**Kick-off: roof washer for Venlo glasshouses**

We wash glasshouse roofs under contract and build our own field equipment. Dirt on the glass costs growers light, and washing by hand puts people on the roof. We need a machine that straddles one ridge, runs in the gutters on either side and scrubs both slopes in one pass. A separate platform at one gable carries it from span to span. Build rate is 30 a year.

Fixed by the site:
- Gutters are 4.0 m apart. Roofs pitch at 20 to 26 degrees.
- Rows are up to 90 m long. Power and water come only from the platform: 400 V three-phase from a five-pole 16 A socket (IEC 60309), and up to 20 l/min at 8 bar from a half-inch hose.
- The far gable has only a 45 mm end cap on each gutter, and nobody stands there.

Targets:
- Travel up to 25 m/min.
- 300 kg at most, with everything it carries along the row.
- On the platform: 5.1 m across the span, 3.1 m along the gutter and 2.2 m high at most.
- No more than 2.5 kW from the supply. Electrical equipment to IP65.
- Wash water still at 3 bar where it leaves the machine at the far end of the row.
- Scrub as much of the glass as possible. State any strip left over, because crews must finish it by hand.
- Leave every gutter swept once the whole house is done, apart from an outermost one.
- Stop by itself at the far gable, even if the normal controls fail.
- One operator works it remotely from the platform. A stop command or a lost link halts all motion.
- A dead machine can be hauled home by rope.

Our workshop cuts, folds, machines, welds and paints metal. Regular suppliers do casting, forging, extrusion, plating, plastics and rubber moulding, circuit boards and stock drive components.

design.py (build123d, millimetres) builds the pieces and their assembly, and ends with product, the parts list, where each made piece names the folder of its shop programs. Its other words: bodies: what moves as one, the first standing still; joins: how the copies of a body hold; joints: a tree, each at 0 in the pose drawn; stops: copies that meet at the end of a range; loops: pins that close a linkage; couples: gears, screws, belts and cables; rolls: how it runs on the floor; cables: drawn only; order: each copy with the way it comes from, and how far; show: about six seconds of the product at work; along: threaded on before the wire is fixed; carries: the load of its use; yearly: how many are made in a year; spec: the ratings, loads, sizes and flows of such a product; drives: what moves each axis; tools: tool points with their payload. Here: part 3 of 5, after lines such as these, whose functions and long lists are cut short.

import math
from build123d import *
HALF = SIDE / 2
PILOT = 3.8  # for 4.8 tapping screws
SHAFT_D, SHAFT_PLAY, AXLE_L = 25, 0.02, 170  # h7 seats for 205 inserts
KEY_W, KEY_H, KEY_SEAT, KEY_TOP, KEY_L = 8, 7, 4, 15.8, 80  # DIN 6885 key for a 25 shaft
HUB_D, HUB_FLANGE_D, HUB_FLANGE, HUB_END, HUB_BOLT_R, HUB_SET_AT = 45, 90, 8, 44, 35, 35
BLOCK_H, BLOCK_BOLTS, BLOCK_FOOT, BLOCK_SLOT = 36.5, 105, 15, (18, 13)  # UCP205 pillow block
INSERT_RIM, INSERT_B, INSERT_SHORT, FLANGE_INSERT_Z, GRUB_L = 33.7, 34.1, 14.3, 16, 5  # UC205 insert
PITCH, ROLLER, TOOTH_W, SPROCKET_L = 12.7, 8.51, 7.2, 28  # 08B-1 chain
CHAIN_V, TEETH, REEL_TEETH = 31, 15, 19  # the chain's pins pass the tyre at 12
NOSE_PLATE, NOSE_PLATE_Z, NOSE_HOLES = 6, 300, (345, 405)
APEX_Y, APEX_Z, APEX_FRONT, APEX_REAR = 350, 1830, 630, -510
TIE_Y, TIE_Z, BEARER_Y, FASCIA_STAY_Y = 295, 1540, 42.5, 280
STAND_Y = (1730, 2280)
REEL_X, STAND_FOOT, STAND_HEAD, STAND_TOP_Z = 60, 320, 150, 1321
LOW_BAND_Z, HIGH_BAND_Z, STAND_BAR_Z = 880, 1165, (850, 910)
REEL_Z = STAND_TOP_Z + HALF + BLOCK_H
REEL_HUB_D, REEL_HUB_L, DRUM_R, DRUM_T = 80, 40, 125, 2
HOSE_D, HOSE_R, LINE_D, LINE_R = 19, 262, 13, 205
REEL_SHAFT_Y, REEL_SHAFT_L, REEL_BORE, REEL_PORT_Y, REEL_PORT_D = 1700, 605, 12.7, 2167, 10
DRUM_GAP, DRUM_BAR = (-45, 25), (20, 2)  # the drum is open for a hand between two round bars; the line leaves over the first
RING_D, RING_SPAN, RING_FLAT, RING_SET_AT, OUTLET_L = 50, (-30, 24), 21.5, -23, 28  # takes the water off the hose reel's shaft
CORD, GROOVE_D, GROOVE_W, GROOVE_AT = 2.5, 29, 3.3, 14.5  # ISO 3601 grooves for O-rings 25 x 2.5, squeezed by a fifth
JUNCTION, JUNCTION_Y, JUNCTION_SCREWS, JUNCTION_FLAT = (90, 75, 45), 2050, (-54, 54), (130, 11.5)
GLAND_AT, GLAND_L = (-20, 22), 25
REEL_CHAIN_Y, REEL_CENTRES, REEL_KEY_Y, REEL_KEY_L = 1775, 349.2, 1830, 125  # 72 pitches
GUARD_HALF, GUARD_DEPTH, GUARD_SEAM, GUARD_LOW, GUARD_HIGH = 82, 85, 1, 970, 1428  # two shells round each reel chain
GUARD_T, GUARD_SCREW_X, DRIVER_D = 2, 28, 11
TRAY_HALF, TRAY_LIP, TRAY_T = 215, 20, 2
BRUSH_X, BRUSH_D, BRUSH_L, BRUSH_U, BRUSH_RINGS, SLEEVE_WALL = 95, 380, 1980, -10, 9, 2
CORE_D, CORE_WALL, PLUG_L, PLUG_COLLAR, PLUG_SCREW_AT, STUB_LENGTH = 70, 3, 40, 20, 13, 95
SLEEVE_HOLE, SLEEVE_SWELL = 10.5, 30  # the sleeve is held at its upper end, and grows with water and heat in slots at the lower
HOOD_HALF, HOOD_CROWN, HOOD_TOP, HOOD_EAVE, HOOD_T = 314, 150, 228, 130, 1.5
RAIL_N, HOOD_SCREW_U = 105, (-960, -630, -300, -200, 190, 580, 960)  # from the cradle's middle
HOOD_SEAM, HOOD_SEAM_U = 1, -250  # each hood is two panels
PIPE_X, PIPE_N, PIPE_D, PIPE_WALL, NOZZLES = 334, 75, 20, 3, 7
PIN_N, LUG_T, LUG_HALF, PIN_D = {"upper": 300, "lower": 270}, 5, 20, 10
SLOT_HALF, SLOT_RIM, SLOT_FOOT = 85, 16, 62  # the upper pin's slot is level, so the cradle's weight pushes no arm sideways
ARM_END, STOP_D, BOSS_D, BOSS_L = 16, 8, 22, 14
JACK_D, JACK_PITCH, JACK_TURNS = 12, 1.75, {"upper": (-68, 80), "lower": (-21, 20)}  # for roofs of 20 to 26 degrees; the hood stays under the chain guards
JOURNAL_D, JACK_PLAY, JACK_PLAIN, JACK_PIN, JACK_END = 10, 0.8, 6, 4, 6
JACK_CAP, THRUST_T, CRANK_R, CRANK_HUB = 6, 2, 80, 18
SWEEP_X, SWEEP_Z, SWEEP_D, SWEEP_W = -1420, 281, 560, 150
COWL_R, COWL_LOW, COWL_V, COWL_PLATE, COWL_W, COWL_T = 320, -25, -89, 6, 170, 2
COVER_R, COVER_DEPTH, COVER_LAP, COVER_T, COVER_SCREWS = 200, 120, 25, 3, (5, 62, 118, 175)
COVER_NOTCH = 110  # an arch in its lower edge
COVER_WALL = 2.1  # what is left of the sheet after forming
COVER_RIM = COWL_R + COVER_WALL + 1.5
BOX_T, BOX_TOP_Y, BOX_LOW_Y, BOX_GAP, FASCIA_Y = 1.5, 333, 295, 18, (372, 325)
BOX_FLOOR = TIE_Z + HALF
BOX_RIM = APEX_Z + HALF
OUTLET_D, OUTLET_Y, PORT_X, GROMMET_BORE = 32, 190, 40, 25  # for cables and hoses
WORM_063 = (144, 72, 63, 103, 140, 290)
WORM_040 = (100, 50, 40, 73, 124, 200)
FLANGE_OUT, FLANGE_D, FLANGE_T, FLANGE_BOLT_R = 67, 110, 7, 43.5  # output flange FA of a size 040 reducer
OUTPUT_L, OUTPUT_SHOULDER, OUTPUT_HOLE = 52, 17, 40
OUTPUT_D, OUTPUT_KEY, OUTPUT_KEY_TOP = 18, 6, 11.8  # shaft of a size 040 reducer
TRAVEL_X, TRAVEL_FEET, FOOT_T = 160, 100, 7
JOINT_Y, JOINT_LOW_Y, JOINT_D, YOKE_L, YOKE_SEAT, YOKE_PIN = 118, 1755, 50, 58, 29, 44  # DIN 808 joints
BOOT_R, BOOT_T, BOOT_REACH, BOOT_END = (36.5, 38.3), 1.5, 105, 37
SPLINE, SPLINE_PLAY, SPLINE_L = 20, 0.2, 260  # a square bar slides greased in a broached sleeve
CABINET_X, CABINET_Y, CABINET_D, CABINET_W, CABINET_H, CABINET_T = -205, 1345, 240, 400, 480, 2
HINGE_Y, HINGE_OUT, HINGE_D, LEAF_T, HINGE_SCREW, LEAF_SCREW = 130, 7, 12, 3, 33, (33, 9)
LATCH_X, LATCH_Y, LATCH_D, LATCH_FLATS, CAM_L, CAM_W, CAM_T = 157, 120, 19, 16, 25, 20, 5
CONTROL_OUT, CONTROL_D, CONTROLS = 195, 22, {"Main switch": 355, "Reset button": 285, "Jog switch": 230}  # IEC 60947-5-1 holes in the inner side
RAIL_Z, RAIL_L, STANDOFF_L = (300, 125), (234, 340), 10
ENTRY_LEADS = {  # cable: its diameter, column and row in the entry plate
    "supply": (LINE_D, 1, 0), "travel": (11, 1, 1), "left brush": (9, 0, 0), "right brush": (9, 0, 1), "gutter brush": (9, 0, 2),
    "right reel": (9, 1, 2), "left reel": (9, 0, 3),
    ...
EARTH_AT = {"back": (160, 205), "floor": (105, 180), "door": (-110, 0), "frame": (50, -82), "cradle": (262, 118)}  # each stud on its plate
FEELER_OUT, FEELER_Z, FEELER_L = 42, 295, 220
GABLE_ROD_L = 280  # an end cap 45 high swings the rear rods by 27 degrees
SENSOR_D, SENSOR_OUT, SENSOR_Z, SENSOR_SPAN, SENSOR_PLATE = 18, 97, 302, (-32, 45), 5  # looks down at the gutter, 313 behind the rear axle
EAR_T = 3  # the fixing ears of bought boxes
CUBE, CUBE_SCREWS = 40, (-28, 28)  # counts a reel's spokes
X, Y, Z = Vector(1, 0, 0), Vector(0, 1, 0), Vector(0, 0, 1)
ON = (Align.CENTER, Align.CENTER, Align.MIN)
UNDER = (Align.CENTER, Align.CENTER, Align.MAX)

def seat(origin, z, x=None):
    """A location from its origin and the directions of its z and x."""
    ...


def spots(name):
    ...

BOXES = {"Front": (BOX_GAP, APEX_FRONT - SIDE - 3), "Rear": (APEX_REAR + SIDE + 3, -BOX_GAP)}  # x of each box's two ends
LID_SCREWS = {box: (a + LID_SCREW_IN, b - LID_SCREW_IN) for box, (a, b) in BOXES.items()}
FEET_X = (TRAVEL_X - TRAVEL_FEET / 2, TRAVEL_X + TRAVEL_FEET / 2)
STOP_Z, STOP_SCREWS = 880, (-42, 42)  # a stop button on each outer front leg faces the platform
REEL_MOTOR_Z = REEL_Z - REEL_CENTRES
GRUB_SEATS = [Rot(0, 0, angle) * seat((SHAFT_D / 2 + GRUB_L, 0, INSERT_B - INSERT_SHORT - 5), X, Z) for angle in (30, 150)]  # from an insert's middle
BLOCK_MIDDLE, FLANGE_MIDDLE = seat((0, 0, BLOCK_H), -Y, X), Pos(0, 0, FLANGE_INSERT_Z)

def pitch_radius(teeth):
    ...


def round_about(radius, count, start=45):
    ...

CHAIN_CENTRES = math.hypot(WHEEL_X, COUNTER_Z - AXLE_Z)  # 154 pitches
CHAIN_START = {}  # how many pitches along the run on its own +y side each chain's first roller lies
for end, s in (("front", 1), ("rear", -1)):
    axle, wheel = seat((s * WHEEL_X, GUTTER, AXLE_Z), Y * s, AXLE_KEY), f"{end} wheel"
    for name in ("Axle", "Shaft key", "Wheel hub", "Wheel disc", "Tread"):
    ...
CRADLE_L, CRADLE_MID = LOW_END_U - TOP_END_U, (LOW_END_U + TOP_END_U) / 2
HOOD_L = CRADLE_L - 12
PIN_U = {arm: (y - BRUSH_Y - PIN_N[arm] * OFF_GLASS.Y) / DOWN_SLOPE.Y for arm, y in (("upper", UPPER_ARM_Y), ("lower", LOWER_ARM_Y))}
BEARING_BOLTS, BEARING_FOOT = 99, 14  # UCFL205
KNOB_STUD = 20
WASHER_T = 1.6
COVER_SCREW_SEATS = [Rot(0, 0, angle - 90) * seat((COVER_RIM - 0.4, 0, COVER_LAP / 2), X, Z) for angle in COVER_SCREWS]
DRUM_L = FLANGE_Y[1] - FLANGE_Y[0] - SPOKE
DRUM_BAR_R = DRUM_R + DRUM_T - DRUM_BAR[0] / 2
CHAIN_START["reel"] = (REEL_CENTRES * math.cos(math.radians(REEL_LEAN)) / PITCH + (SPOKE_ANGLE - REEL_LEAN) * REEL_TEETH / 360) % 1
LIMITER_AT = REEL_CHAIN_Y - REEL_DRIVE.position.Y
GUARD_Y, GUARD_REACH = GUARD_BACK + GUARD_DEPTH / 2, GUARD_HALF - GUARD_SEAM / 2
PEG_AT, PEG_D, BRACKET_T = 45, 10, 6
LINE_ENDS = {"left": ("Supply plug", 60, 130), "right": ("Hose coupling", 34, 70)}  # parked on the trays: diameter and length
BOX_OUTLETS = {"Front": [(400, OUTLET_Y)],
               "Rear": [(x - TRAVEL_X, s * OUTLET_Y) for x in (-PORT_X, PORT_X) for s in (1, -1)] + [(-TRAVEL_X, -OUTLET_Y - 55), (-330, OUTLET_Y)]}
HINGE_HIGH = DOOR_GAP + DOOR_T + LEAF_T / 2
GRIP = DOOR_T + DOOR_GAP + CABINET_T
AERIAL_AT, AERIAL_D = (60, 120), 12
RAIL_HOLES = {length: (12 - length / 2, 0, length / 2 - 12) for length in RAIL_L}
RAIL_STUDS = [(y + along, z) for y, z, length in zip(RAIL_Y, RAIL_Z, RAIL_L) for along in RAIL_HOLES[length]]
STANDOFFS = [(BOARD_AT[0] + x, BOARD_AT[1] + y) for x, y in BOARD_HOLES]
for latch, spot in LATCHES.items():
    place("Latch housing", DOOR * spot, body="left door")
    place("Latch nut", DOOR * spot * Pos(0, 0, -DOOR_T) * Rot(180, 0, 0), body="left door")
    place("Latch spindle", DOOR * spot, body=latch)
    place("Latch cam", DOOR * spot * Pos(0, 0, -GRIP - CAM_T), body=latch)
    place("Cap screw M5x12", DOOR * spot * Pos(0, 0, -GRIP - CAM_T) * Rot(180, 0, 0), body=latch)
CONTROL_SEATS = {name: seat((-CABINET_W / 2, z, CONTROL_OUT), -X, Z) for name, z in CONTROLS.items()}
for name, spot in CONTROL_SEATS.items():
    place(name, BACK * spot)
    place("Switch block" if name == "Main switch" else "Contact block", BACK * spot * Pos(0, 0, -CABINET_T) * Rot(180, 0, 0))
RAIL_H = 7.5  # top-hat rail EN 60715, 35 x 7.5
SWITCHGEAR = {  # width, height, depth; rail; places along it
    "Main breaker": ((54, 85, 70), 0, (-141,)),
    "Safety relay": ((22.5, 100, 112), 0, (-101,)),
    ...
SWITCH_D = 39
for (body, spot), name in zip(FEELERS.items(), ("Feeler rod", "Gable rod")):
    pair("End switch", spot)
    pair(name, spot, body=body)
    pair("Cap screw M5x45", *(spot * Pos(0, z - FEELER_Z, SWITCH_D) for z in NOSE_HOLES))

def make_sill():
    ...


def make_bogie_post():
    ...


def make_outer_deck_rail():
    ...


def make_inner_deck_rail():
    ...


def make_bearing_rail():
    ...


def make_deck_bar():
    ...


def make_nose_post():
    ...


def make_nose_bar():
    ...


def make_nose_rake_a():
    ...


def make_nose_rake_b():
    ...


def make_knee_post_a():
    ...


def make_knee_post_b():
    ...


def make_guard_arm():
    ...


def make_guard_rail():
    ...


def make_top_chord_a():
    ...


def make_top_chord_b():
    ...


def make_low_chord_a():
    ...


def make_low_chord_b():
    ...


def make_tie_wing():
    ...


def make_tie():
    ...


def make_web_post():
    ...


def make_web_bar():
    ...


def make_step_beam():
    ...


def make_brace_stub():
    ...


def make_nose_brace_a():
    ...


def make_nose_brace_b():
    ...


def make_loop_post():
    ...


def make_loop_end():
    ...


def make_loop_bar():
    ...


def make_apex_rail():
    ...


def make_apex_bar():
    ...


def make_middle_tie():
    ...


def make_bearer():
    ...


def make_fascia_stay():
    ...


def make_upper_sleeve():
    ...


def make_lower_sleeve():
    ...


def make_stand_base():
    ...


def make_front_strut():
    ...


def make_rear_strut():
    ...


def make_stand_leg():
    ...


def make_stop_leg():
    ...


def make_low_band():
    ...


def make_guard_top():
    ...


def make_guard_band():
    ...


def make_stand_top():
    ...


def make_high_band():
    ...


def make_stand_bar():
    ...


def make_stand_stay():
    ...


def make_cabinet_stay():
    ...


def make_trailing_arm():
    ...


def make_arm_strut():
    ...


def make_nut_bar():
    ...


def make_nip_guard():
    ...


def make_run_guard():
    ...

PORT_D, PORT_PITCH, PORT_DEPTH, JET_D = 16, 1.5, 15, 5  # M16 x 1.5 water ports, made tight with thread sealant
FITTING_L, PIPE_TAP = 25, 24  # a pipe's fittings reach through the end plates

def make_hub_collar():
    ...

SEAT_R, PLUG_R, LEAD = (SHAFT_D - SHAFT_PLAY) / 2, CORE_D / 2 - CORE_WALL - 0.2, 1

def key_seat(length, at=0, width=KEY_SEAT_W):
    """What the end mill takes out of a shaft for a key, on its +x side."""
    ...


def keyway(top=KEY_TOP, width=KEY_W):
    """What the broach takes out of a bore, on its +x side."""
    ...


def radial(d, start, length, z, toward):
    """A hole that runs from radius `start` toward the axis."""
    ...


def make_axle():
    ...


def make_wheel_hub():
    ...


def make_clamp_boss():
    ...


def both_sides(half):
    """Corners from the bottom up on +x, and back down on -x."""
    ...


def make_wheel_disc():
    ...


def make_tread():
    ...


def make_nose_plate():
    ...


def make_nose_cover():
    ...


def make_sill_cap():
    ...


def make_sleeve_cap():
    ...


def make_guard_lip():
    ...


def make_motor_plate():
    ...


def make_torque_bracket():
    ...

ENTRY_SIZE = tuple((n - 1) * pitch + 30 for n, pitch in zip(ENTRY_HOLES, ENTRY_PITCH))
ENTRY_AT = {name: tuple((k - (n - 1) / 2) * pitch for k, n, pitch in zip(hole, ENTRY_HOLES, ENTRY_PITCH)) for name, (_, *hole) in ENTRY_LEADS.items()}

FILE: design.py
# ---------------------------------------------------------------- Folded, rolled and formed pieces

def across(half):
    """A profile from -x to +x, from its +x half."""
    return [(-x, z) for x, z in half[::-1]] + half


BEND_R = 2
HOOD_PROFILE = across([(HOOD_CROWN, HOOD_TOP), (HOOD_HALF, HOOD_EAVE), (HOOD_HALF, RAIL_N - HALF)])
FOLDS = {  # one face of the profile in x and z (the metal lies to its left), thickness, and its span along y
    "Upper hood": (HOOD_PROFILE, HOOD_T, (-HOOD_L / 2, HOOD_SEAM_U - HOOD_SEAM / 2)),
    "Lower hood": (HOOD_PROFILE, HOOD_T, (HOOD_SEAM_U + HOOD_SEAM / 2, HOOD_L / 2)),
    "Tray": (across([(TRAY_HALF, 0), (TRAY_HALF, TRAY_LIP)]), TRAY_T, tuple(s * ((STAND_Y[1] - STAND_Y[0]) / 2 + HALF - 5) for s in (-1, 1))),
    **{f"Chain guard {hand}": (across([(GUARD_DEPTH / 2, 0), (GUARD_DEPTH / 2, GUARD_REACH)]), GUARD_T, (GUARD_LOW, GUARD_HIGH)) for hand in "AB"},
    "Cabinet shell": (across([(CABINET_W / 2, 0), (CABINET_W / 2, CABINET_D)]), CABINET_T, (-CABINET_H / 2, CABINET_H / 2)),
    **{f"{box} trough": (across([(BOX_LOW_Y, 0), (BOX_TOP_Y, BOX_RIM - BOX_FLOOR), (APEX_Y + HALF - 1, BOX_RIM - BOX_FLOOR)]), BOX_T,
                         ((a - b) / 2, (b - a) / 2)) for box, (a, b) in BOXES.items()},
}


def folded(name, holes=(), windows=()):
    """holes: (location, d); windows: (location, width, length). Each goes through the sheet at its location."""
    points, thickness, (start, end) = FOLDS[name]
    face = [Vector(p) for p in points]
    ways = [(b - a).normalized() for a, b in zip(face, face[1:])]
    lefts = [Z.cross(way) for way in ways]
    back = [p + (m + n) * (thickness / (1 + m.dot(n))) for p, m, n in zip(face, lefts[:1] + lefts, lefts + lefts[-1:])]
    with BuildPart() as part:
        with BuildSketch(Plane.XZ.offset(-end)) as profile:
            Polygon(*(face + back[::-1]), align=None)
            for k in range(1, len(face) - 1):
                inner, outer = (back[k], face[k]) if ways[k - 1].cross(ways[k]).Z > 0 else (face[k], back[k])
                fillet(profile.vertices().sort_by_distance(inner)[0], BEND_R)
                fillet(profile.vertices().sort_by_distance(outer)[0], BEND_R + thickness)
        extrude(amount=end - start, dir=-Y)
        for spot, d in holes:
            with Locations(spot):
                Cylinder(d / 2, 4 * thickness, mode=Mode.SUBTRACT)
        for spot, width, length in windows:
            with BuildSketch(Plane(spot)):
                RectangleRounded(width, length, 4)
            extrude(amount=2 * thickness, both=True, mode=Mode.SUBTRACT)
    return part.part


LUG_WINDOW = 52


def hood(name, window_at, window_length):
    start, end = FOLDS[name][2]
    holes = [(seat((s * HOOD_HALF, u, RAIL_N), X), 5.5) for u in HOOD_SCREW_U if start < u < end for s in (1, -1)]
    return folded(name, holes, [(Pos(0, window_at, HOOD_TOP), LUG_WINDOW, window_length)])


def make_upper_hood():
    return hood("Upper hood", PIN_U["upper"] - CRADLE_MID, 2 * (SLOT_HALF + SLOT_RIM))


def make_lower_hood():
    return hood("Lower hood", HOOD_L / 2, 2 * (HOOD_L / 2 + CRADLE_MID - PIN_U["lower"] + LUG_HALF + 6))


def make_tray():
    return folded("Tray")


def guard_shell(name, back):
    """Half of a chain case. back: the side of its own x that lies on the stand."""
    def on_wall(wall, z, x=0):
        return seat((wall * GUARD_DEPTH / 2, z, GUARD_HALF - x), X, Z)

    notches = [(on_wall(back, REEL_Z), 29), (on_wall(-back, REEL_Z), 36), (on_wall(back, REEL_MOTOR_Z), 51)]  # for the shaft, its key and the limiter's hub
    nuts = [(on_wall(back, z, GUARD_SCREW_X), 6.4) for z in (HIGH_BAND_Z, STAND_TOP_Z)]
    return folded(name, notches + nuts, [(on_wall(back, STAND_TOP_Z + HALF + BLOCK_FOOT / 2), 148, BLOCK_FOOT + 4)])  # the pillow block's foot fills the window


def make_chain_guard_a():
    return guard_shell("Chain guard A", 1)


def make_chain_guard_b():
    return guard_shell("Chain guard B", -1)


def make_cabinet_shell():
    holes = [(Pos(x, y, 0), d) for d, places in ((4.2, STANDOFFS), (5, RAIL_STUDS), (6, [EARTH_AT["back"]])) for x, y in places]
    holes += [(spot, CONTROL_D + 0.4) for spot in CONTROL_SEATS.values()]
    return folded("Cabinet shell", [(Pos(0, -CABINET_T - CABINET_H / 2, 0) * spot, d) for spot, d in holes])


def trough(box, windows=()):
    def spot(x, y, z=0):
        return Pos(y, sum(BOXES[box]) / 2 - x, z)

    sign = 1 if box == "Front" else -1
    holes = [(spot(sign * x, s * BEARER_Y), 9) for x in FEET_X for s in (1, -1)] + [(spot(x, y), OUTLET_D) for x, y in BOX_OUTLETS[box]]
    holes += [(spot(x, s * APEX_Y, BOX_RIM - BOX_FLOOR), 5.5) for x in LID_SCREWS[box] for s in (1, -1)]
    return folded(f"{box} trough", holes, [(spot(x, y), width, length) for x, y, width, length in windows])


def make_front_trough():
    return trough("Front", [(TRAVEL_X - 10, s * 222, 124, 56) for s in (1, -1)])  # the telescopic shafts leave here


def make_rear_trough():
    return trough("Rear")


DRUM_EDGE = math.degrees(math.acos((DRUM_R ** 2 + DRUM_BAR_R ** 2 - (DRUM_BAR[0] / 2) ** 2) / (2 * DRUM_R * DRUM_BAR_R)))  # it butts on the bars
DRUM_ARC = 360 - (DRUM_GAP[1] - DRUM_GAP[0]) - 2 * DRUM_EDGE
COWL_ARC = 2 * math.degrees(math.acos(COWL_LOW / COWL_R))


def rolled(radius, thickness, start, end, arc, middle):
    with BuildPart() as shell:
        with BuildSketch(Plane.XZ.rotated((0, 0, middle - arc / 2))):
            Polygon((radius, start), (radius + thickness, start), (radius + thickness, end), (radius, end), align=None)
        revolve(axis=Axis.Z, revolution_arc=arc)
    return shell.part


def make_drum():
    return rolled(DRUM_R, DRUM_T, -DRUM_L / 2, DRUM_L / 2, DRUM_ARC, 180)


def make_cowl_band():
    with BuildPart() as band:
        add(rolled(COWL_R - COWL_T, COWL_T, 0, COWL_W, COWL_ARC, 0))
        with Locations(*(Pos(0, 0, COWL_W - COVER_LAP) * spot for spot in COVER_SCREW_SEATS)):
            Cylinder(PILOT / 2, 20, mode=Mode.SUBTRACT)
    return band.part

COVER_OUTLINE = [(COVER_RIM, 0), (COVER_RIM - 1.9, COVER_LAP + 10), (COVER_R, COVER_DEPTH), (0, COVER_DEPTH)]


def cover_dish(wall=0):
    """The cover's outside as a full dish, or with `wall` its inside; both reach further down than the cover."""
    (rim, _), (knee, knee_z) = COVER_OUTLINE[:2]
    with BuildPart(mode=Mode.PRIVATE) as dish:
        with BuildSketch(Plane.XZ) as half:
            Polygon((-50, -50), (rim + 50 * (rim - knee) / knee_z, -50), *COVER_OUTLINE[1:3], (-50, COVER_DEPTH), align=None)
            fillet([v for v in half.vertices() if v.X > 0 and v.Y > 0], 15)
            if wall:
                offset(amount=-wall)
            split(bisect_by=Plane.YZ)
        revolve(axis=Axis.Z)
    return dish.part


def make_cowl_cover():
    with BuildPart() as cover:
        add(cover_dish())
        add(cover_dish(COVER_WALL), mode=Mode.SUBTRACT)
        split(bisect_by=Plane.XY)
        split(bisect_by=Plane.YZ.offset(COWL_LOW))
        with BuildSketch():
            SlotCenterPoint((COWL_LOW, 0), (0, 0), COVER_NOTCH)
        extrude(amount=COVER_DEPTH, mode=Mode.SUBTRACT)
        with Locations(*COVER_SCREW_SEATS):
            Cylinder(2.75, 20, mode=Mode.SUBTRACT)
    return cover.part


# ---------------------------------------------------------------- Bought units

def stack(*steps, bore=0):
    """Round or hexagonal steps along z: (diameter, from, to), or (across flats, from, to, 6)."""
    with BuildPart() as part:
        for d, start, end, *flats in steps:
            with BuildSketch(Plane.XY.offset(start)):
                RegularPolygon(d / 2, flats[0], major_radius=False) if flats else Circle(d / 2)
            extrude(amount=end - start)
        if bore:
            Hole(bore / 2)
    return part.part


def block(x, y, z):
    """A box between two values of x, of y and of z."""
    return Solid.make_box(x[1] - x[0], y[1] - y[0], z[1] - z[0], Plane((x[0], y[0], z[0])))


def rod(d, start, way, length):
    return Solid.make_cylinder(d / 2, length, Plane(start, z_dir=way))


def worm_case(size, middle):
    """Worm reducer with its finned motor along x, terminal box and fan cowl; the output is z, the foot -y."""
    length, foot, worm, width, motor_d, motor_l = size
    axis, top = Vector(length / 2, worm, middle), worm + motor_d / 2
    with BuildPart() as case:
        add(block((-length / 2, length / 2), (-foot, worm + 0.55 * foot), (middle - width / 2, middle + width / 2)))
        fillet(case.edges().filter_by(Axis.Z), 6)
        add([rod(0.6 * motor_d, axis, X, 18), rod(0.8 * motor_d, axis + X * 18, X, 12), rod(motor_d, axis + X * 0.72 * motor_l, X, 0.28 * motor_l)])
        with BuildSketch(Plane(axis + X * 30, Y, X)):
            Circle(motor_d / 2 - 9)
            with PolarLocations(motor_d / 2 - 9, 16):
                Rectangle(16, 3)
        extrude(amount=0.72 * motor_l - 30)
        add(block((axis.X + 35, axis.X + 110), (top - 15, top + 32), (middle - 37, middle + 37)))
    return case.part


def terminal_box(size, middle):
    """Where the lead enters a motor's terminal box, along -x."""
    return Vector(size[0] / 2 + 110, size[2] + size[4] / 2 + 17, middle)


def flanged_gearmotor():
    with BuildPart() as unit:
        add(worm_case(WORM_040, -FLANGE_OUT))
        add(stack((FLANGE_D, -FLANGE_T, 0), (68, -FLANGE_OUT, -FLANGE_T)))
        with Locations(*round_about(FLANGE_BOLT_R, 4)):
            Cylinder(4.5, FLANGE_T, align=UNDER, mode=Mode.SUBTRACT)
        add([rod(OUTPUT_D + 0.1, (0, 0, -FLANGE_OUT - 25), Z, 200), rod(60, (0, 0, 0), -Z, 4)], mode=Mode.SUBTRACT)
    return unit.part


def keyed_output(shaft=OUTPUT_D, key=OUTPUT_KEY):
    with BuildPart() as output:
        add(stack((shaft - SHAFT_PLAY, -FLANGE_OUT - 24.9, OUTPUT_L), (shaft + 7, -3.5, OUTPUT_SHOULDER)))
        chamfer(output.edges().sort_by(Axis.Z)[-1], 0.6)
        add(block((shaft / 2 - 3, shaft / 2 + 0.4 * key), (-key / 2 + 0.01, key / 2 - 0.01), (OUTPUT_L - 32, OUTPUT_L - 3)))
        add(rod(6, (0, 0, OUTPUT_L), -Z, 16), mode=Mode.SUBTRACT)
    return output.part


def make_brush_gearmotor():
    return flanged_gearmotor()


def make_brush_output():
    return keyed_output()


def make_gutter_gearmotor():
    return flanged_gearmotor()


def make_gutter_output():
    return keyed_output()


def make_reel_gearmotor():
    return flanged_gearmotor()


def make_reel_output():
    return keyed_output()


def make_travel_gearmotor():
    with BuildPart() as unit:
        add(worm_case(WORM_063, 0))
        Cylinder(40, WORM_063[3] + 9)
        Hole(SHAFT_D / 2 + 0.05)
        # The bolts come through the feet, into recesses for nut and spanner
        with Locations(*(seat((x - TRAVEL_X, FOOT_T - WORM_063[1], s * BEARER_Y), Y, X) for x in FEET_X for s in (1, -1))):
            Cylinder(4.25, FOOT_T, align=UNDER, mode=Mode.SUBTRACT)
            Box(44, 34, 24, align=ON, mode=Mode.SUBTRACT)
    return unit.part


def make_travel_output():
    with BuildPart() as shaft:
        Cylinder(SEAT_R, 2 * (JOINT_Y - YOKE_SEAT - 1))
        chamfer(shaft.edges().filter_by(GeomType.CIRCLE), LEAD)
        add([radial(STOP_D, SHAFT_D, 2 * SHAFT_D, s * (JOINT_Y - YOKE_PIN), X) for s in (1, -1)], mode=Mode.SUBTRACT)
    return shaft.part


FORK_GAP, EAR_R, FORK_DEPTH, TRUNNION = 28, 13, 26, 12


def fork(bore):
    with BuildPart() as part:
        with BuildSketch(Plane.YZ):
            Circle(EAR_R)
            Rectangle(2 * EAR_R, FORK_DEPTH, align=(Align.CENTER, Align.MIN))
            Circle(TRUNNION / 2, mode=Mode.SUBTRACT)
        extrude(amount=JOINT_D / 2, both=True)
        Box(FORK_GAP, JOINT_D, 2 * FORK_DEPTH, mode=Mode.SUBTRACT)
        Cylinder(JOINT_D / 2, 2 * YOKE_L, mode=Mode.INTERSECT)
        add(stack((JOINT_D, FORK_DEPTH, YOKE_L)))
        add([bore, radial(STOP_D, JOINT_D, 2 * JOINT_D, YOKE_PIN, X)], mode=Mode.SUBTRACT)
    return part.part


def make_round_yoke():
    return fork(rod(SHAFT_D, (0, 0, YOKE_SEAT), Z, YOKE_L))


def make_square_yoke():
    half = SPLINE / 2 + 0.1
    return fork(block((-half, half), (-half, half), (YOKE_SEAT, 2 * YOKE_L)))


def make_joint_cross():
    with BuildPart() as cross:
        Box(FORK_GAP - 0.2, FORK_GAP - 0.2, 20)
        chamfer(cross.edges().filter_by(Axis.Z), 5)
        add([rod(TRUNNION - 0.06, way * -24, way, 48) for way in (X, Y)])
    return cross.part


def boot(radius):
    """One end of a joint's rubber boot."""
    with BuildPart() as cup:
        with BuildSketch(Plane.XZ):
            Circle(radius + BOOT_T)
            Rectangle(JOINT_D + 2 * BOOT_T, BOOT_END, align=(Align.CENTER, Align.MIN))
            Circle(radius, mode=Mode.SUBTRACT)
            edge = [(x, x / math.tan(math.radians(BOOT_REACH))) for x in (JOINT_D / 2, JOINT_D)]
            Polygon(*edge, (JOINT_D, BOOT_END), (JOINT_D / 2, BOOT_END), align=None, mode=Mode.INTERSECT)
        revolve(axis=Axis.Z)
    return cup.part


def make_lower_boot():
    return boot(BOOT_R[0])


def make_upper_boot():
    return boot(BOOT_R[1])


def make_pull_pin():
    grip = JOINT_D / 2
    with BuildPart() as pin:  # shank, shoulder, handle and button; two balls lock it
        add(stack((STOP_D - 0.05, -grip - 8, grip), (12, grip, grip + 2.5), (22, grip + 2.5, grip + 17.5), (8, grip + 17.5, grip + 21.5)))
        with Locations(*((s * 3.2, 0, -grip - 1.5) for s in (-1, 1))):
            Sphere(1.5)
    return pin.part


def make_pillow_block():
    with BuildPart() as housing:
        with BuildSketch():
            RectangleRounded(140, 38, 11)
            with Locations((-BLOCK_BOLTS / 2, 0), (BLOCK_BOLTS / 2, 0)):
                SlotOverall(*BLOCK_SLOT, mode=Mode.SUBTRACT)
        extrude(amount=BLOCK_FOOT)
        with BuildSketch(Plane.XZ):
            Polygon((-38, 7), (38, 7), (34.5, BLOCK_H), (-34.5, BLOCK_H), align=None)
            with Locations((0, BLOCK_H)):
                Circle(34.5)
                Circle(INSERT_RIM / 2 + 0.05, mode=Mode.SUBTRACT)
        extrude(amount=13.5, both=True)
        add([rod(46, (0, s * 8.5, BLOCK_H), Y * s, 5) for s in (1, -1)], mode=Mode.SUBTRACT)  # the seals lie deep
        add(rod(6, Vector(0.6, 0, 0.8) * 30 + Z * BLOCK_H, (0.6, 0, 0.8), 11))  # grease nipple
    return housing.part


def inner_ring(middle):
    with BuildPart() as ring:
        with Locations(middle):
            add(stack((INSERT_RIM, -INSERT_SHORT, INSERT_B - INSERT_SHORT), bore=SHAFT_D))
        with Locations(*(middle * grub for grub in GRUB_SEATS)):
            Cylinder(3, 2 * GRUB_L, align=UNDER, mode=Mode.SUBTRACT)
    return ring.part


def make_block_insert():
    return inner_ring(BLOCK_MIDDLE)


def make_block_grub_screw():
    return socket_screw(6, GRUB_L, head=False)


def make_flange_bearing():
    with BuildPart() as housing:
        with BuildSketch():
            Polygon(*both_sides([(11, -32), (54, -14.5), (54, 14.5), (11, 32)]), align=None)
            Circle(34)
            with Locations((-BEARING_BOLTS / 2, 0), (BEARING_BOLTS / 2, 0)):
                Circle(15.5)
                Circle(8, mode=Mode.SUBTRACT)
        extrude(amount=BEARING_FOOT)
        Cylinder(31.5, 27, align=ON)
        Hole(INSERT_RIM / 2 + 0.05)
    return housing.part


def make_flange_insert():
    return inner_ring(FLANGE_MIDDLE)


def make_flange_grub_screw():
    return socket_screw(6, GRUB_L, head=False)


def toothed(teeth):
    radius = pitch_radius(teeth)
    with BuildPart(mode=Mode.PRIVATE) as wheel:
        with BuildSketch():
            Circle(radius + 2.6)
            with PolarLocations(radius, teeth):
                Circle(0.52 * ROLLER, mode=Mode.SUBTRACT)
                Polygon((-1.6, -4.1), (4, -7), (4, 7), (-1.6, 4.1), align=None, mode=Mode.SUBTRACT)
        extrude(amount=TOOTH_W / 2, both=True)
    return wheel.part


def hub_sprocket(teeth, hub):
    with BuildPart() as wheel:
        add([toothed(teeth), stack((hub, 0, SPROCKET_L - TOOTH_W / 2))])
        Hole(SHAFT_D / 2)
        add([keyway(), radial(6, hub / 2, hub / 2, SPROCKET_L / 2, -X)], mode=Mode.SUBTRACT)
    return wheel.part


def make_sprocket():
    return hub_sprocket(TEETH, HUB_D)


def make_reel_sprocket():
    return hub_sprocket(REEL_TEETH, 60)


def make_torque_limiter():
    web = OUTPUT_L - LIMITER_AT
    with BuildPart() as limiter:
        add([toothed(TEETH), stack((45, -16, 14), (34, web - 32, -16), (36, 14, 22, 6))])
        Hole(3.3)
        add([rod(OUTPUT_D, (0, 0, web), -Z, 40), block((0, OUTPUT_KEY_TOP), (-OUTPUT_KEY / 2, OUTPUT_KEY / 2), (web - 40, web)),
             rod(12, (0, 0, web + 6), Z, 40)], mode=Mode.SUBTRACT)
    return limiter.part


def chain(centres, first, second, start):
    """A closed 08B chain round sprockets of so many teeth: its two rows of plates, and its rollers."""
    r1, r2 = pitch_radius(first), pitch_radius(second)
    lean = math.asin((r1 - r2) / centres)
    runs = [(Vector(math.sin(lean), s * math.cos(lean)), Vector(math.cos(lean), -s * math.sin(lean))) for s in (1, -1)]
    run, wrap = centres * math.cos(lean) / PITCH, second * (0.5 - lean / math.pi)  # in pitches
    (top, out_way), (low, back_way) = runs

    def roller(s):
        if s < run:
            return top * r1 + out_way * s * PITCH
        if s < run + wrap:
            return X * centres + top.rotate(Axis.Z, (run - s) * 360 / second) * r2
        if s < 2 * run + wrap:
            return low * r1 + back_way * (2 * run + wrap - s) * PITCH
        return low.rotate(Axis.Z, (2 * run + wrap - s) * 360 / first) * r1

    links = round(2 * run + wrap + first * (0.5 + lean / math.pi))
    with BuildPart() as loop:
        with BuildSketch(mode=Mode.PRIVATE) as plates:
            for out, mode in ((5.9, Mode.ADD), (-5.9, Mode.SUBTRACT)):
                (a, b), (c, d) = ((normal * (r1 + out), X * centres + normal * (r2 + out)) for normal, _ in runs)
                with BuildLine():
                    Line(a, b)
                    ThreePointArc(b, (centres + r2 + out, 0), d)
                    Line(d, c)
                    ThreePointArc(c, (-r1 - out, 0), a)
                make_face(mode=mode)
        rows = [Solid.extrude(Pos(0, 0, z) * plates.face(), Z * 3.4) for z in (3.9, -7.3)]
        add(rows[0].fuse(rows[1], *(rod(ROLLER, roller(start + k) - Z * 3.9, Z, 7.8) for k in range(links)), glue=True), clean=False)
    return loop.part


def make_front_chain():
    return chain(CHAIN_CENTRES, TEETH, TEETH, CHAIN_START["front"])


def make_rear_chain():
    return chain(CHAIN_CENTRES, TEETH, TEETH, CHAIN_START["rear"])


def make_reel_chain():
    return chain(REEL_CENTRES, TEETH, REEL_TEETH, CHAIN_START["reel"])


def parallel_key(length):
    with BuildPart() as key:
        add(key_seat(length, width=KEY_W))
    return key.part


def make_shaft_key():
    return parallel_key(KEY_L)


def make_reel_key():
    return parallel_key(REEL_KEY_L)


def revolved(points):
    with BuildPart() as part:
        with BuildSketch(Plane.XZ):
            Polygon(*points, align=None)
        revolve(axis=Axis.Z)
    return part.part


TUFT_ROWS, SWEEP_ROWS, ROW_T, RING_GAP = 48, 72, 0.3, 4  # a row of tufts is drawn as thick as its bristles would lie side by side


def tufts(profile, thickness, rows):
    """Rows of tufts round z, each with this outline in radius and length."""
    with BuildPart(mode=Mode.PRIVATE) as row:
        with BuildSketch(Plane.XZ):
            Polygon(*profile, align=None)
        extrude(amount=thickness / 2, both=True)
    return [turn * row.part for turn in round_about(0, rows, 180 / rows)]


def make_brush_sleeve():
    pitch, root, tip = (BRUSH_L - 2 * PLUG_COLLAR) / BRUSH_RINGS, CORE_D / 2 + SLEEVE_WALL, BRUSH_D / 2
    ring = tufts([(root - 1, RING_GAP / 2), (tip, RING_GAP / 2), (tip, pitch - RING_GAP / 2), (root - 1, pitch - RING_GAP / 2)], ROW_T, TUFT_ROWS)
    with BuildPart() as sleeve:
        Cylinder(root, BRUSH_L, align=ON)
        Hole(CORE_D / 2 + 0.3)
        with Locations(seat((0, 0, PLUG_SCREW_AT), Y)):  # screw heads, tight on the core, drive it
            Cylinder(SLEEVE_HOLE / 2, 2 * CORE_D, mode=Mode.SUBTRACT)
        add(radial(6.6, CORE_D, CORE_D, PLUG_SCREW_AT, -X), mode=Mode.SUBTRACT)
        # The end tufts fan out
        add([Pos(0, 0, z) * stack((BRUSH_D - 10, 0, ROW_T), bore=2 * root - 2) for z in (PLUG_COLLAR + 1, BRUSH_L - PLUG_COLLAR - 1 - ROW_T)])
        # Each ring's rows stand between the next one's
        add([Pos(0, 0, PLUG_COLLAR + k * pitch) * Rot(0, 0, k * 180 / TUFT_ROWS) * row for k in range(BRUSH_RINGS) for row in ring], clean=False)
        with BuildSketch(Plane.XZ):
            with Locations((0, BRUSH_L - PLUG_SCREW_AT)):
                SlotCenterToCenter(2 * SLEEVE_SWELL, SLEEVE_HOLE, rotation=90)
        extrude(amount=CORE_D / 2 + 7, both=True, clean=False, mode=Mode.SUBTRACT)
    return sleeve.part


def make_gutter_brush():
    half, tip, face, hub = SWEEP_W / 2, SWEEP_D / 2, OUTPUT_L + 1 + COWL_V, 55
    with BuildPart() as brush:
        add(revolved([(OUTPUT_D / 2, 3 - half), (hub, 3 - half), (hub, half), (30, half), (30, face), (OUTPUT_D / 2, face)]))
        add(block((0, OUTPUT_KEY_TOP), (-OUTPUT_KEY / 2, OUTPUT_KEY / 2), (-half, face)), mode=Mode.SUBTRACT)
        add(stack((SWEEP_D - 20, -ROW_T, ROW_T), bore=2 * hub - 2))  # the middle tufts fan out
        add(tufts([(hub - 1, 5 - half), (170, -half), (tip, -half / 2), (tip, half / 2), (170, half), (hub - 1, half - 2)], 2 * ROW_T, SWEEP_ROWS),
            clean=False)
    return brush.part


def coil(d, radius):
    """Turns of line on the drum; the outer ones show."""
    inner, turns = DRUM_R + DRUM_T, int((DRUM_L - 2) / d)
    half, layers = (DRUM_L - 1) / 2, int((radius - inner) / d)
    with BuildPart() as wound:
        with BuildSketch(Plane.XZ):
            with BuildLine():
                corners = [(radius - (k + 0.3) * d, 0.3 * d - half) for k in range(layers, 0, -1)]
                corners += [(radius - 0.3 * d, (0.3 * d - half) * (1 - 2 * k / turns)) for k in range(turns + 1)]
                corners += [(r, -z) for r, z in corners[layers - 1::-1]]
                corners = [c for c in corners if c[0] > inner + 2]
                for a, b in zip(corners, corners[1:]):
                    SagittaArc(a, b, -0.3 * d)
                Polyline(corners[-1], (inner, corners[-1][1]), (inner, corners[0][1]), corners[0])
            make_face()
        revolve(axis=Axis.Z)
    return wound.part


def make_hose_coil():
    return coil(HOSE_D, HOSE_R)


def make_cable_coil():
    return coil(LINE_D, LINE_R)


FEED_L = 80


def feed_body(d, tail, bore):
    with BuildPart() as body:
        add([stack((d, 11, FEED_L), *tail), rod(PEG_D, (0, 0, PEG_AT), -Y, BLOCK_H + 2 * BRACKET_T)])
        Hole(bore / 2)
        add(rod(18.1, (0, 0, 0), Z, 30.1), mode=Mode.SUBTRACT)
    return body.part


def feed_rotor(bore=0):
    return stack((PORT_D, -11, 0), (22, 0, 10, 6), (18, 10, 30), bore=bore)


def make_rotary_union():
    return feed_body(46, [(21, FEED_L, FEED_L + 7), (27, FEED_L + 7, FEED_L + 25, 6)], 10)


def make_rotary_union_rotor():
    return feed_rotor(10)


def make_slip_ring():
    return feed_body(56, [(24, FEED_L, FEED_L + 18, 6)], 10)


def make_slip_ring_rotor():
    return feed_rotor()


def make_screw_plug():
    return stack((PORT_D, -12, 0), (21, 0, 3), (17, 3, 9, 6))


def make_pipe_inlet():
    return stack((PORT_D, -FITTING_L, 0), (22, 0, 7, 6), (16, 7, 13), (21, 13, 31, 6), bore=8)


def make_pipe_plug():
    return stack((PORT_D, -FITTING_L, 0), (24, 0, 10, 6))


def make_hose_outlet():
    return stack((PORT_D, -8, 0), (22, 0, 6, 6), (27, 6, OUTLET_L, 6), bore=REEL_PORT_D)


def make_port_seal():
    with BuildPart() as ring:
        Torus((SHAFT_D + CORD) / 2, CORD / 2)
    return ring.part


def make_junction_box():
    length = JUNCTION[0]
    with BuildPart() as box:
        Box(*JUNCTION, align=ON)
        fillet(box.edges().filter_by(Axis.Z), 6)
        Box(2 * JUNCTION_SCREWS[1] + 14, 14, EAR_T, align=ON)
        add([rod(24, (s * length / 2, *GLAND_AT), X * s, GLAND_L) for s in (-1, 1)])
        add([rod(5.3, (x, 0, 0), Z, EAR_T) for x in JUNCTION_SCREWS], mode=Mode.SUBTRACT)
    return box.part


def make_nozzle():
    with BuildPart() as nozzle:  # a strap round the pipe, a bayonet cap and a fan tip
        Cylinder(PIPE_D / 2 + 4, 20)
        add([rod(16, (0, 0, 0), X, 26), rod(20, (24, 0, 0), X, 9), rod(9, (33, 0, 0), X, 4)])
        Hole(PIPE_D / 2)
        add(rod(3, (0, 0, 0), X, 40), mode=Mode.SUBTRACT)
    return nozzle.part


VALVE_PORT_Z, VALVE_PORT_Y, VALVE_TAP = 70, 75, 22


def make_water_valve():
    with BuildPart() as valve:
        add([block((-62, 62), (-54, 54), (0, 90)), rod(56, (-25, 0, 90), Z, 110), rod(30, (32, 0, 90), Z, 20),
             block((12, 52), (-20, 20), (110, 155))])
        ports = [(x, s) for x in (-PORT_X, PORT_X) for s in (1, -1)] + [(0, -1)]
        add([rod(24 if x else 28, (x, 0, VALVE_PORT_Z), Y * s, VALVE_PORT_Y) for x, s in ports])  # clamp nuts hold the hoses
        add([rod(8, (x, 0, VALVE_PORT_Z), Y * s, VALVE_PORT_Y) for x, s in ports] + [rod(12, (-46, 0, VALVE_PORT_Z), X, 92)], mode=Mode.SUBTRACT)
        add([rod(8, (x - TRAVEL_X, s * BEARER_Y, 0), Z, VALVE_TAP) for x in FEET_X for s in (1, -1)], mode=Mode.SUBTRACT)
    return valve.part


def make_star_knob():
    with BuildPart() as knob:
        with BuildSketch(Plane.XY.offset(17)):
            Circle(25)
            with PolarLocations(29, 7):
                Circle(7.5, mode=Mode.SUBTRACT)
        extrude(amount=17)
        add(stack((18, 0, 17), (10, -KNOB_STUD, 0)))
    return knob.part


def make_crank():
    with BuildPart() as crank:
        Cylinder(10, CRANK_HUB, align=ON)
        with BuildSketch(Plane.XY.offset(CRANK_HUB)):
            SlotCenterPoint((0, CRANK_R / 2), (0, 0), 16)
        extrude(amount=-7)
        with Locations((0, CRANK_R, CRANK_HUB)):
            Cylinder(5, 6, align=ON)
        with Locations((0, CRANK_R, CRANK_HUB + 15)):
            Sphere(12.5)
        Hole(JOURNAL_D / 2)
        add(radial(JACK_PIN, JACK_D, 2 * JACK_D, CRANK_HUB / 3, X), mode=Mode.SUBTRACT)
    return crank.part


SWITCH_W, SWITCH_TOP, LEVER_OUT = 34, 125, 25


def make_end_switch():
    with BuildPart() as switch:
        add([block((-SWITCH_W / 2, SWITCH_W / 2), (20, SWITCH_TOP), (0, SWITCH_D)), rod(18, (0, SWITCH_TOP, SWITCH_D / 2), Y, 15),
             block((-SWITCH_W / 2, SWITCH_W / 2), (-18, 20), (8, FEELER_OUT + 17))])
        add([rod(5.3, (0, z - FEELER_Z, 0), Z, SWITCH_D) for z in NOSE_HOLES] + [rod(8.1, (-5, 0, FEELER_OUT), X, 30)], mode=Mode.SUBTRACT)
    return switch.part


def rod_lever(length):
    with BuildPart() as feeler:
        add([rod(8, (-4.9, 0, FEELER_OUT), X, 25), rod(20, (SWITCH_W / 2 + 0.5, 0, FEELER_OUT), X, 14),
             rod(5, (LEVER_OUT, 45, FEELER_OUT), -Y, length + 45)])
    return feeler.part


def make_feeler_rod():
    return rod_lever(FEELER_L)


def make_gable_rod():
    return rod_lever(GABLE_ROD_L)


def make_gable_sensor():
    low, high = SENSOR_SPAN
    return stack((SENSOR_D, low, -low), (14, -low, high))


def make_sensor_nut():
    return stack((24, 0, 4, 6), bore=SENSOR_D)


def with_ears(side, height, holes):
    """A square box with two fixing ears."""
    with BuildPart() as box:
        Box(side, side, height, align=ON)
        Box(2 * holes[1] + 16, 20, EAR_T, align=ON)
        add([rod(5.3, (x, 0, 0), Z, EAR_T) for x in holes], mode=Mode.SUBTRACT)
    return box.part


def make_reel_sensor():
    return with_ears(CUBE, CUBE, CUBE_SCREWS)


def make_stop_button():
    with BuildPart() as station:
        add([with_ears(68, 53, STOP_SCREWS), rod(28, (0, 0, 53), Z, 17), rod(40, (0, 0, 70), Z, 14)])
    return station.part


def make_signal_lamp():
    return stack((20, -14, 0), (44, 0, 8), (20, 8, 110), (44, 110, 150), (52, 150, 240))


BARREL_L, BLOCK_D = 14, 45  # of a control, behind the wall


def control_head(d, height, grip=None):
    with BuildPart() as head:
        add(stack((CONTROL_D, -BARREL_L, 0), (d, 0, height), (0.75 * d, height, height + 2)))
        if grip:
            with Locations((0, 0, height)):
                Box(*grip, align=ON)
    return head.part


def make_main_switch():
    return control_head(58, 10, (12, 50, 22))


def make_reset_button():
    return control_head(30, 10)


def make_jog_switch():
    return control_head(30, 9, (7, 28, 16))


def contacts(width, length):
    with BuildPart() as body:  # its ring nut, and the contacts that clip on behind
        add(stack((29, 0, 6)))
        add(block((-width / 2, width / 2), (-length / 2, length / 2), (6, BLOCK_D)))
        Cylinder(CONTROL_D / 2, BARREL_L, align=ON, mode=Mode.SUBTRACT)
    return body.part


def make_switch_block():
    return contacts(43, 43)


def make_contact_block():
    return contacts(30, 40)


def make_aerial():
    return stack((AERIAL_D, -BARREL_L, 0), (24, 0, 8), (10, 8, 30), (3, 30, 170))


def make_aerial_nut():
    return stack((17, 0, 4, 6), bore=AERIAL_D)


KNUCKLE, HINGE_PIN = 32, 6


def make_hinge_base():
    with BuildPart() as base:
        with BuildSketch():
            Circle(HINGE_D / 2)
            Rectangle(HINGE_D - 4, HINGE_HIGH, align=(Align.CENTER, Align.MIN))
        extrude(amount=KNUCKLE / 2 + 10, both=True)
        Box(2 * HINGE_D, 4 * HINGE_D, KNUCKLE + 0.2, mode=Mode.SUBTRACT)
        Cylinder(HINGE_PIN / 2, KNUCKLE + 2)
        add(block((-HINGE_D / 2, HINGE_D / 2), (HINGE_HIGH - LEAF_T, HINGE_HIGH), (-HINGE_SCREW - 7, HINGE_SCREW + 7)))
        add([rod(5.3, (0, 0, s * HINGE_SCREW), Y, HINGE_HIGH) for s in (-1, 1)], mode=Mode.SUBTRACT)
    return base.part


def make_hinge_leaf():
    reach, apart = LEAF_SCREW
    with BuildPart() as leaf:
        Cylinder(HINGE_D / 2, KNUCKLE)
        Box(reach + 8, LEAF_T, KNUCKLE, align=(Align.MIN, Align.CENTER, Align.CENTER))
        Hole(HINGE_PIN / 2 + 0.05)
        add([rod(5.3, (reach, -LEAF_T, s * apart), Y, 2 * LEAF_T) for s in (-1, 1)], mode=Mode.SUBTRACT)
    return leaf.part


SPINDLE_D, SPINDLE_SQUARE = 12, 8


def make_latch_housing():
    with BuildPart() as housing:
        with BuildSketch():
            Circle(LATCH_D / 2)
            Rectangle(2 * LATCH_D, LATCH_FLATS, mode=Mode.INTERSECT)
        extrude(amount=0.2 - GRIP)
        Cylinder(12, 8, align=ON)
        with Locations((0, 0, 8)):
            CounterBoreHole(SPINDLE_D / 2 + 0.05, 9, 7)
    return housing.part


def make_latch_spindle():
    with BuildPart() as spindle:  # a square for the key at one end, and for the cam at the other
        add(stack((SPINDLE_D, -GRIP, 1.1), (16, 1.1, 2.5)))
        with Locations((0, 0, 0.2 - GRIP - CAM_T)):
            Box(SPINDLE_SQUARE, SPINDLE_SQUARE, GRIP + CAM_T + 7.5, align=ON)
            Cylinder(2.5, 13, align=ON, mode=Mode.SUBTRACT)
    return spindle.part


def make_latch_cam():
    with BuildPart() as cam:
        with BuildSketch():
            with Locations((CAM_L / 2 - CAM_W / 4, 0)):
                RectangleRounded(CAM_L + CAM_W / 2, CAM_W, CAM_T)
            Rectangle(SPINDLE_SQUARE + 0.1, SPINDLE_SQUARE + 0.1, mode=Mode.SUBTRACT)
        extrude(amount=CAM_T)
        chamfer(cam.faces().sort_by(Axis.Z)[-1].outer_wire().edges(), CAM_T - 0.5)  # it rides up on the frame, and draws the door onto the foam
    return cam.part


def make_latch_nut():
    return stack((22, 0, 3, 6), bore=LATCH_D)


def make_supply_plug():
    _, d, length = LINE_ENDS["left"]
    return stack((26, 0, 18), (d - 6, 18, 35), (d, 35, 0.72 * length), (d - 4, 0.72 * length, length))


def make_hose_coupling():
    _, d, length = LINE_ENDS["right"]
    return stack((24, 0, 12), (d, 12, length - 8), (d - 6, length - 8, length), bore=10)


def make_grommet():
    return stack((OUTLET_D + 6, -3, 0), (OUTLET_D, 0, BOX_T), (OUTLET_D + 1.6, BOX_T, BOX_T + 3), bore=GROMMET_BORE)


def make_lamp_nut():
    return stack((26, 0, 5, 6), bore=20)


def make_cable_entry():
    width, length = ENTRY_SIZE
    with BuildPart() as entry:  # its rubber inserts seal and grip the cables, its lips the floor
        for start, end, lip in ((-8, 0, 6), (0, CABINET_T, 0), (CABINET_T, CABINET_T + 3, 0.8)):
            with BuildSketch(Plane.XY.offset(start)):
                RectangleRounded(width + 2 * lip, length + 2 * lip, 6 + lip)
            extrude(amount=end - start)
        for name, (d, _, _) in ENTRY_LEADS.items():
            with Locations(ENTRY_AT[name]):
                Hole(d / 2 + 0.1)
    return entry.part


def hat_rail(length):
    with BuildPart() as rail:
        with BuildSketch(Plane.YZ):
            Polygon(*both_sides([(13.5, 0), (13.5, RAIL_H - 1), (17.5, RAIL_H - 1), (17.5, RAIL_H), (12.5, RAIL_H), (12.5, 1)]), align=None)
        extrude(amount=length / 2, both=True)
        with Locations(*((x, 0) for x in RAIL_HOLES[length])):
            Hole(3.1)
    return rail.part


def make_short_rail():
    return hat_rail(RAIL_L[0])


def make_long_rail():
    return hat_rail(RAIL_L[1])


def rail_device(name):
    (width, height, depth), _, _ = SWITCHGEAR[name]
    with BuildPart() as device:  # terminals on the shoulders, a catch behind each edge of the rail
        with BuildSketch(Plane.YZ):
            Polygon(*both_sides([(17.5, 0), (17.5, -1), (17, -1), (17, -1.5), (18, -3), (height / 2, -3), (height / 2, 0.7 * depth),
                                 (0.28 * height, 0.7 * depth), (0.28 * height, depth)]), align=None)
        extrude(amount=width / 2, both=True)
    return device.part


def make_main_breaker():
    return rail_device("Main breaker")


def make_safety_relay():
    return rail_device("Safety relay")


def make_limit_relay():
    return rail_device("Limit relay")


def make_power_supply():
    return rail_device("Power supply")


def make_main_contactor():
    return rail_device("Main contactor")


def make_inverter():
    return rail_device("Inverter")


def make_motor_starter():
    return rail_device("Motor starter")


def make_radio_receiver():
    return rail_device("Radio receiver")


def make_terminal_row():
    return rail_device("Terminal row")


CAP_HEADS = {5: (8.5, 4), 6: (10, 5), 8: (13, 6), 10: (16, 8)}  # head diameter, key


def socket_screw(d, length, head=True):
    head_d, key = CAP_HEADS[d] if head else (d, d / 2)
    with BuildPart() as screw:
        add(stack((d, -length, 0), *[(head_d, 0, d)] * head))
        chamfer(screw.edges().sort_by(Axis.Z)[0], 0.6)
        with BuildSketch(Plane.XY.offset(d * head)):
            RegularPolygon(key / 2, 6, major_radius=False)
        extrude(amount=-0.55 * d, mode=Mode.SUBTRACT)
    return screw.part


def pan_screw(d, length, head_d, head_h, point):
    with BuildPart() as screw:
        add(revolved([(0, -length), (d / 2 - point[0], -length), (d / 2, point[1] - length), (d / 2, 0), (head_d / 2, 0), (head_d / 2, head_h / 2),
                      (head_d / 3, head_h), (0, head_h)]))
        with Locations(Pos(0, 0, head_h), Pos(0, 0, head_h) * Rot(0, 0, 90)):
            Box(head_d / 2, d / 5, head_h, mode=Mode.SUBTRACT)
    return screw.part


def make_cap_screw_m10x55():
    return socket_screw(10, 55)


def make_cap_screw_m5x12():
    return socket_screw(5, 12)


def make_cap_screw_m5x20():
    return socket_screw(5, 20)


def make_cap_screw_m5x45():
    return socket_screw(5, 45)


def make_cap_screw_m6x16():
    return socket_screw(6, 16)


def make_cap_screw_m6x130():
    return socket_screw(6, 130)


def make_cap_screw_m8x20():
    return socket_screw(8, 20)


def make_cap_screw_m8x25():
    return socket_screw(8, 25)


def make_cap_screw_m8x50():
    return socket_screw(8, 50)


def make_cap_screw_m8x65():
    return socket_screw(8, 65)


def make_set_screw_m6x10():
    return socket_screw(6, 10, head=False)


def make_tapping_screw_4_8x13():
    return pan_screw(4.8, 13, 9.1, 4, (1.9, 3.8))


def make_pan_screw_m3x5():
    return pan_screw(3, 5, 5.6, 2.4, (0.35, 0.35))


def flange_bolt(length):
    return stack((10, -length, 0), (22.3, 0, 2), (15, 2, 9.2, 6))


def make_flange_bolt_m10x30():
    return flange_bolt(30)


def make_flange_bolt_m10x60():
    return flange_bolt(60)


def make_hexagon_bolt_m14x40():
    return stack((14, -40, 0), (21, 0, 8.8, 6))


def make_flange_nut_m10():
    return stack((21.8, 0, 2), (15, 2, 10, 6), bore=10)


def make_lock_nut_m8():
    return stack((13, 0, 6.8, 6), (12.2, 6.8, 9.2), bore=8)


def make_lock_nut_m10():
    return stack((16, 0, 8.4, 6), (15, 8.4, 11.4), bore=10)


def make_lock_nut_m14():
    return stack((21, 0, 12.8, 6), (19.7, 12.8, 17), bore=14)


def make_washer_m8():
    return stack((16, 0, WASHER_T), bore=8.4)


def make_nylon_washer_m10():
    return stack((20, 0, 2), bore=10.5)


def make_end_washer():
    return stack((30, 0, 2), bore=6.4)


def make_clinch_nut_m5():
    return stack((6.4, -0.9, 0), (8.7, 0, 2), bore=5)


def blind(steps, d, start, depth):
    with BuildPart() as part:
        add(stack(*steps))
        add(rod(d, (0, 0, start), Z * depth, abs(depth)), mode=Mode.SUBTRACT)
    return part.part


def make_blind_nut_m5():
    return blind([(6.4, -0.9, 0), (8, 0, 11)], 5, -0.9, 9)


def make_rail_stud():
    return stack((5, 0, 8))


def make_rail_nut():
    return stack((8, 0, 4.7, 6), bore=5)


def make_earth_stud():
    return stack((6, 0, 16))


def make_earth_nut():
    return stack((10, 0, 5.2, 6), bore=6)


def make_standoff():
    return blind([(4.2, 0, STANDOFF_L)], 3, STANDOFF_L, -4)


def make_spring_pin_4x18():
    return stack((JACK_PIN, -9, 9), bore=2.4)


def make_spring_pin_8x50():
    return stack((STOP_D, -25, 25), bore=5)


def copies_of(name, piece):
    return [spot * piece for spot in spots(name)]


if __name__ == "__main__":
    assembly = Compound(children=[
        *copies_of("Sill", make_sill()),  # Sill
        *copies_of("Bogie post", make_bogie_post()),  # Bogie post
        *copies_of("Outer deck rail", make_outer_deck_rail()),  # Outer deck rail
        *copies_of("Inner deck rail", make_inner_deck_rail()),  # Inner deck rail
        *copies_of("Bearing rail", make_bearing_rail()),  # Bearing rail
        *copies_of("Deck bar", make_deck_bar()),  # Deck bar
        *copies_of("Nose post", make_nose_post()),  # Nose post
        *copies_of("Nose bar", make_nose_bar()),  # Nose bar
        *copies_of("Nose rake A", make_nose_rake_a()),  # Nose rake A
        *copies_of("Nose rake B", make_nose_rake_b()),  # Nose rake B
        *copies_of("Knee post A", make_knee_post_a()),  # Knee post A
        *copies_of("Knee post B", make_knee_post_b()),  # Knee post B
        *copies_of("Guard arm", make_guard_arm()),  # Guard arm

        *copies_of("Guard rail", make_guard_rail()),  # Guard rail
        *copies_of("Top chord A", make_top_chord_a()),  # Top chord A
        *copies_of("Top chord B", make_top_chord_b()),  # Top chord B
        *copies_of("Low chord A", make_low_chord_a()),  # Low chord A
        *copies_of("Low chord B", make_low_chord_b()),  # Low chord B
        *copies_of("Tie wing", make_tie_wing()),  # Tie wing
        *copies_of("Tie", make_tie()),  # Tie
        *copies_of("Web post", make_web_post()),  # Web post
        *copies_of("Web bar", make_web_bar()),  # Web bar
        *copies_of("Step beam", make_step_beam()),  # Step beam
        *copies_of("Brace stub", make_brace_stub()),  # Brace stub
        *copies_of("Nose brace A", make_nose_brace_a()),  # Nose brace A
        *copies_of("Nose brace B", make_nose_brace_b()),  # Nose brace B
        *copies_of("Loop post", make_loop_post()),  # Loop post
        *copies_of("Loop end", make_loop_end()),  # Loop end
        *copies_of("Loop bar", make_loop_bar()),  # Loop bar
        *copies_of("Apex rail", make_apex_rail()),  # Apex rail
        *copies_of("Apex bar", make_apex_bar()),  # Apex bar
        *copies_of("Middle tie", make_middle_tie()),  # Middle tie
        *copies_of("Bearer", make_bearer()),  # Bearer
        *copies_of("Fascia stay", make_fascia_stay()),  # Fascia stay
        *copies_of("Upper sleeve", make_upper_sleeve()),  # Upper sleeve
        *copies_of("Lower sleeve", make_lower_sleeve()),  # Lower sleeve
        *copies_of("Stand base", make_stand_base()),  # Stand base
        *copies_of("Front strut", make_front_strut()),  # Front strut
        *copies_of("Rear strut", make_rear_strut()),  # Rear strut
        *copies_of("Low band", make_low_band()),  # Low band
        *copies_of("Stand leg", make_stand_leg()),  # Stand leg
        *copies_of("Guard top", make_guard_top()),  # Guard top
        *copies_of("Guard band", make_guard_band()),  # Guard band
        *copies_of("Stop leg", make_stop_leg()),  # Stop leg
        *copies_of("Stand top", make_stand_top()),  # Stand top
        *copies_of("High band", make_high_band()),  # High band
        *copies_of("Stand bar", make_stand_bar()),  # Stand bar
        *copies_of("Stand stay", make_stand_stay()),  # Stand stay
        *copies_of("Cabinet stay", make_cabinet_stay()),  # Cabinet stay
        *copies_of("Trailing arm", make_trailing_arm()),  # Trailing arm
        *copies_of("Arm strut", make_arm_strut()),  # Arm strut
        *copies_of("Nose plate", make_nose_plate()),  # Nose plate
        *copies_of("Nose cover", make_nose_cover()),  # Nose cover
        *copies_of("Sill cap", make_sill_cap()),  # Sill cap
        *copies_of("Sleeve cap", make_sleeve_cap()),  # Sleeve cap
        *copies_of("Clamp boss", make_clamp_boss()),  # Clamp boss
        *copies_of("Tray", make_tray()),  # Tray
        *copies_of("Motor plate", make_motor_plate()),  # Motor plate
        *copies_of("Hub collar", make_hub_collar()),  # Hub collar
        *copies_of("Torque bracket", make_torque_bracket()),  # Torque bracket
        *copies_of("Axle", make_axle()),  # Axle
        *copies_of("Shaft key", make_shaft_key()),  # Shaft key
        *copies_of("Wheel hub", make_wheel_hub()),  # Wheel hub
        *copies_of("Wheel disc", make_wheel_disc()),  # Wheel disc
        *copies_of("Tread", make_tread()),  # Tread
        *copies_of("Cap screw M8x20", make_cap_screw_m8x20()),  # Cap screw M8x20
        *copies_of("Set screw M6x10", make_set_screw_m6x10()),  # Set screw M6x10
        *copies_of("Sprocket", make_sprocket()),  # Sprocket
        *copies_of("Front chain", make_front_chain()),  # Front chain
        *copies_of("Pillow block", make_pillow_block()),  # Pillow block
        *copies_of("Block insert", make_block_insert()),  # Block insert
        *copies_of("Block grub screw", make_block_grub_screw()),  # Block grub screw
        *copies_of("Nut bar", make_nut_bar()),  # Nut bar
        *copies_of("Flange bolt M10x30", make_flange_bolt_m10x30()),  # Flange bolt M10x30
        *copies_of("Cap screw M6x130", make_cap_screw_m6x130()),  # Cap screw M6x130
        *copies_of("Nip guard", make_nip_guard()),  # Nip guard
        *copies_of("Run guard", make_run_guard()),  # Run guard
        *copies_of("Guard lip", make_guard_lip()),  # Guard lip
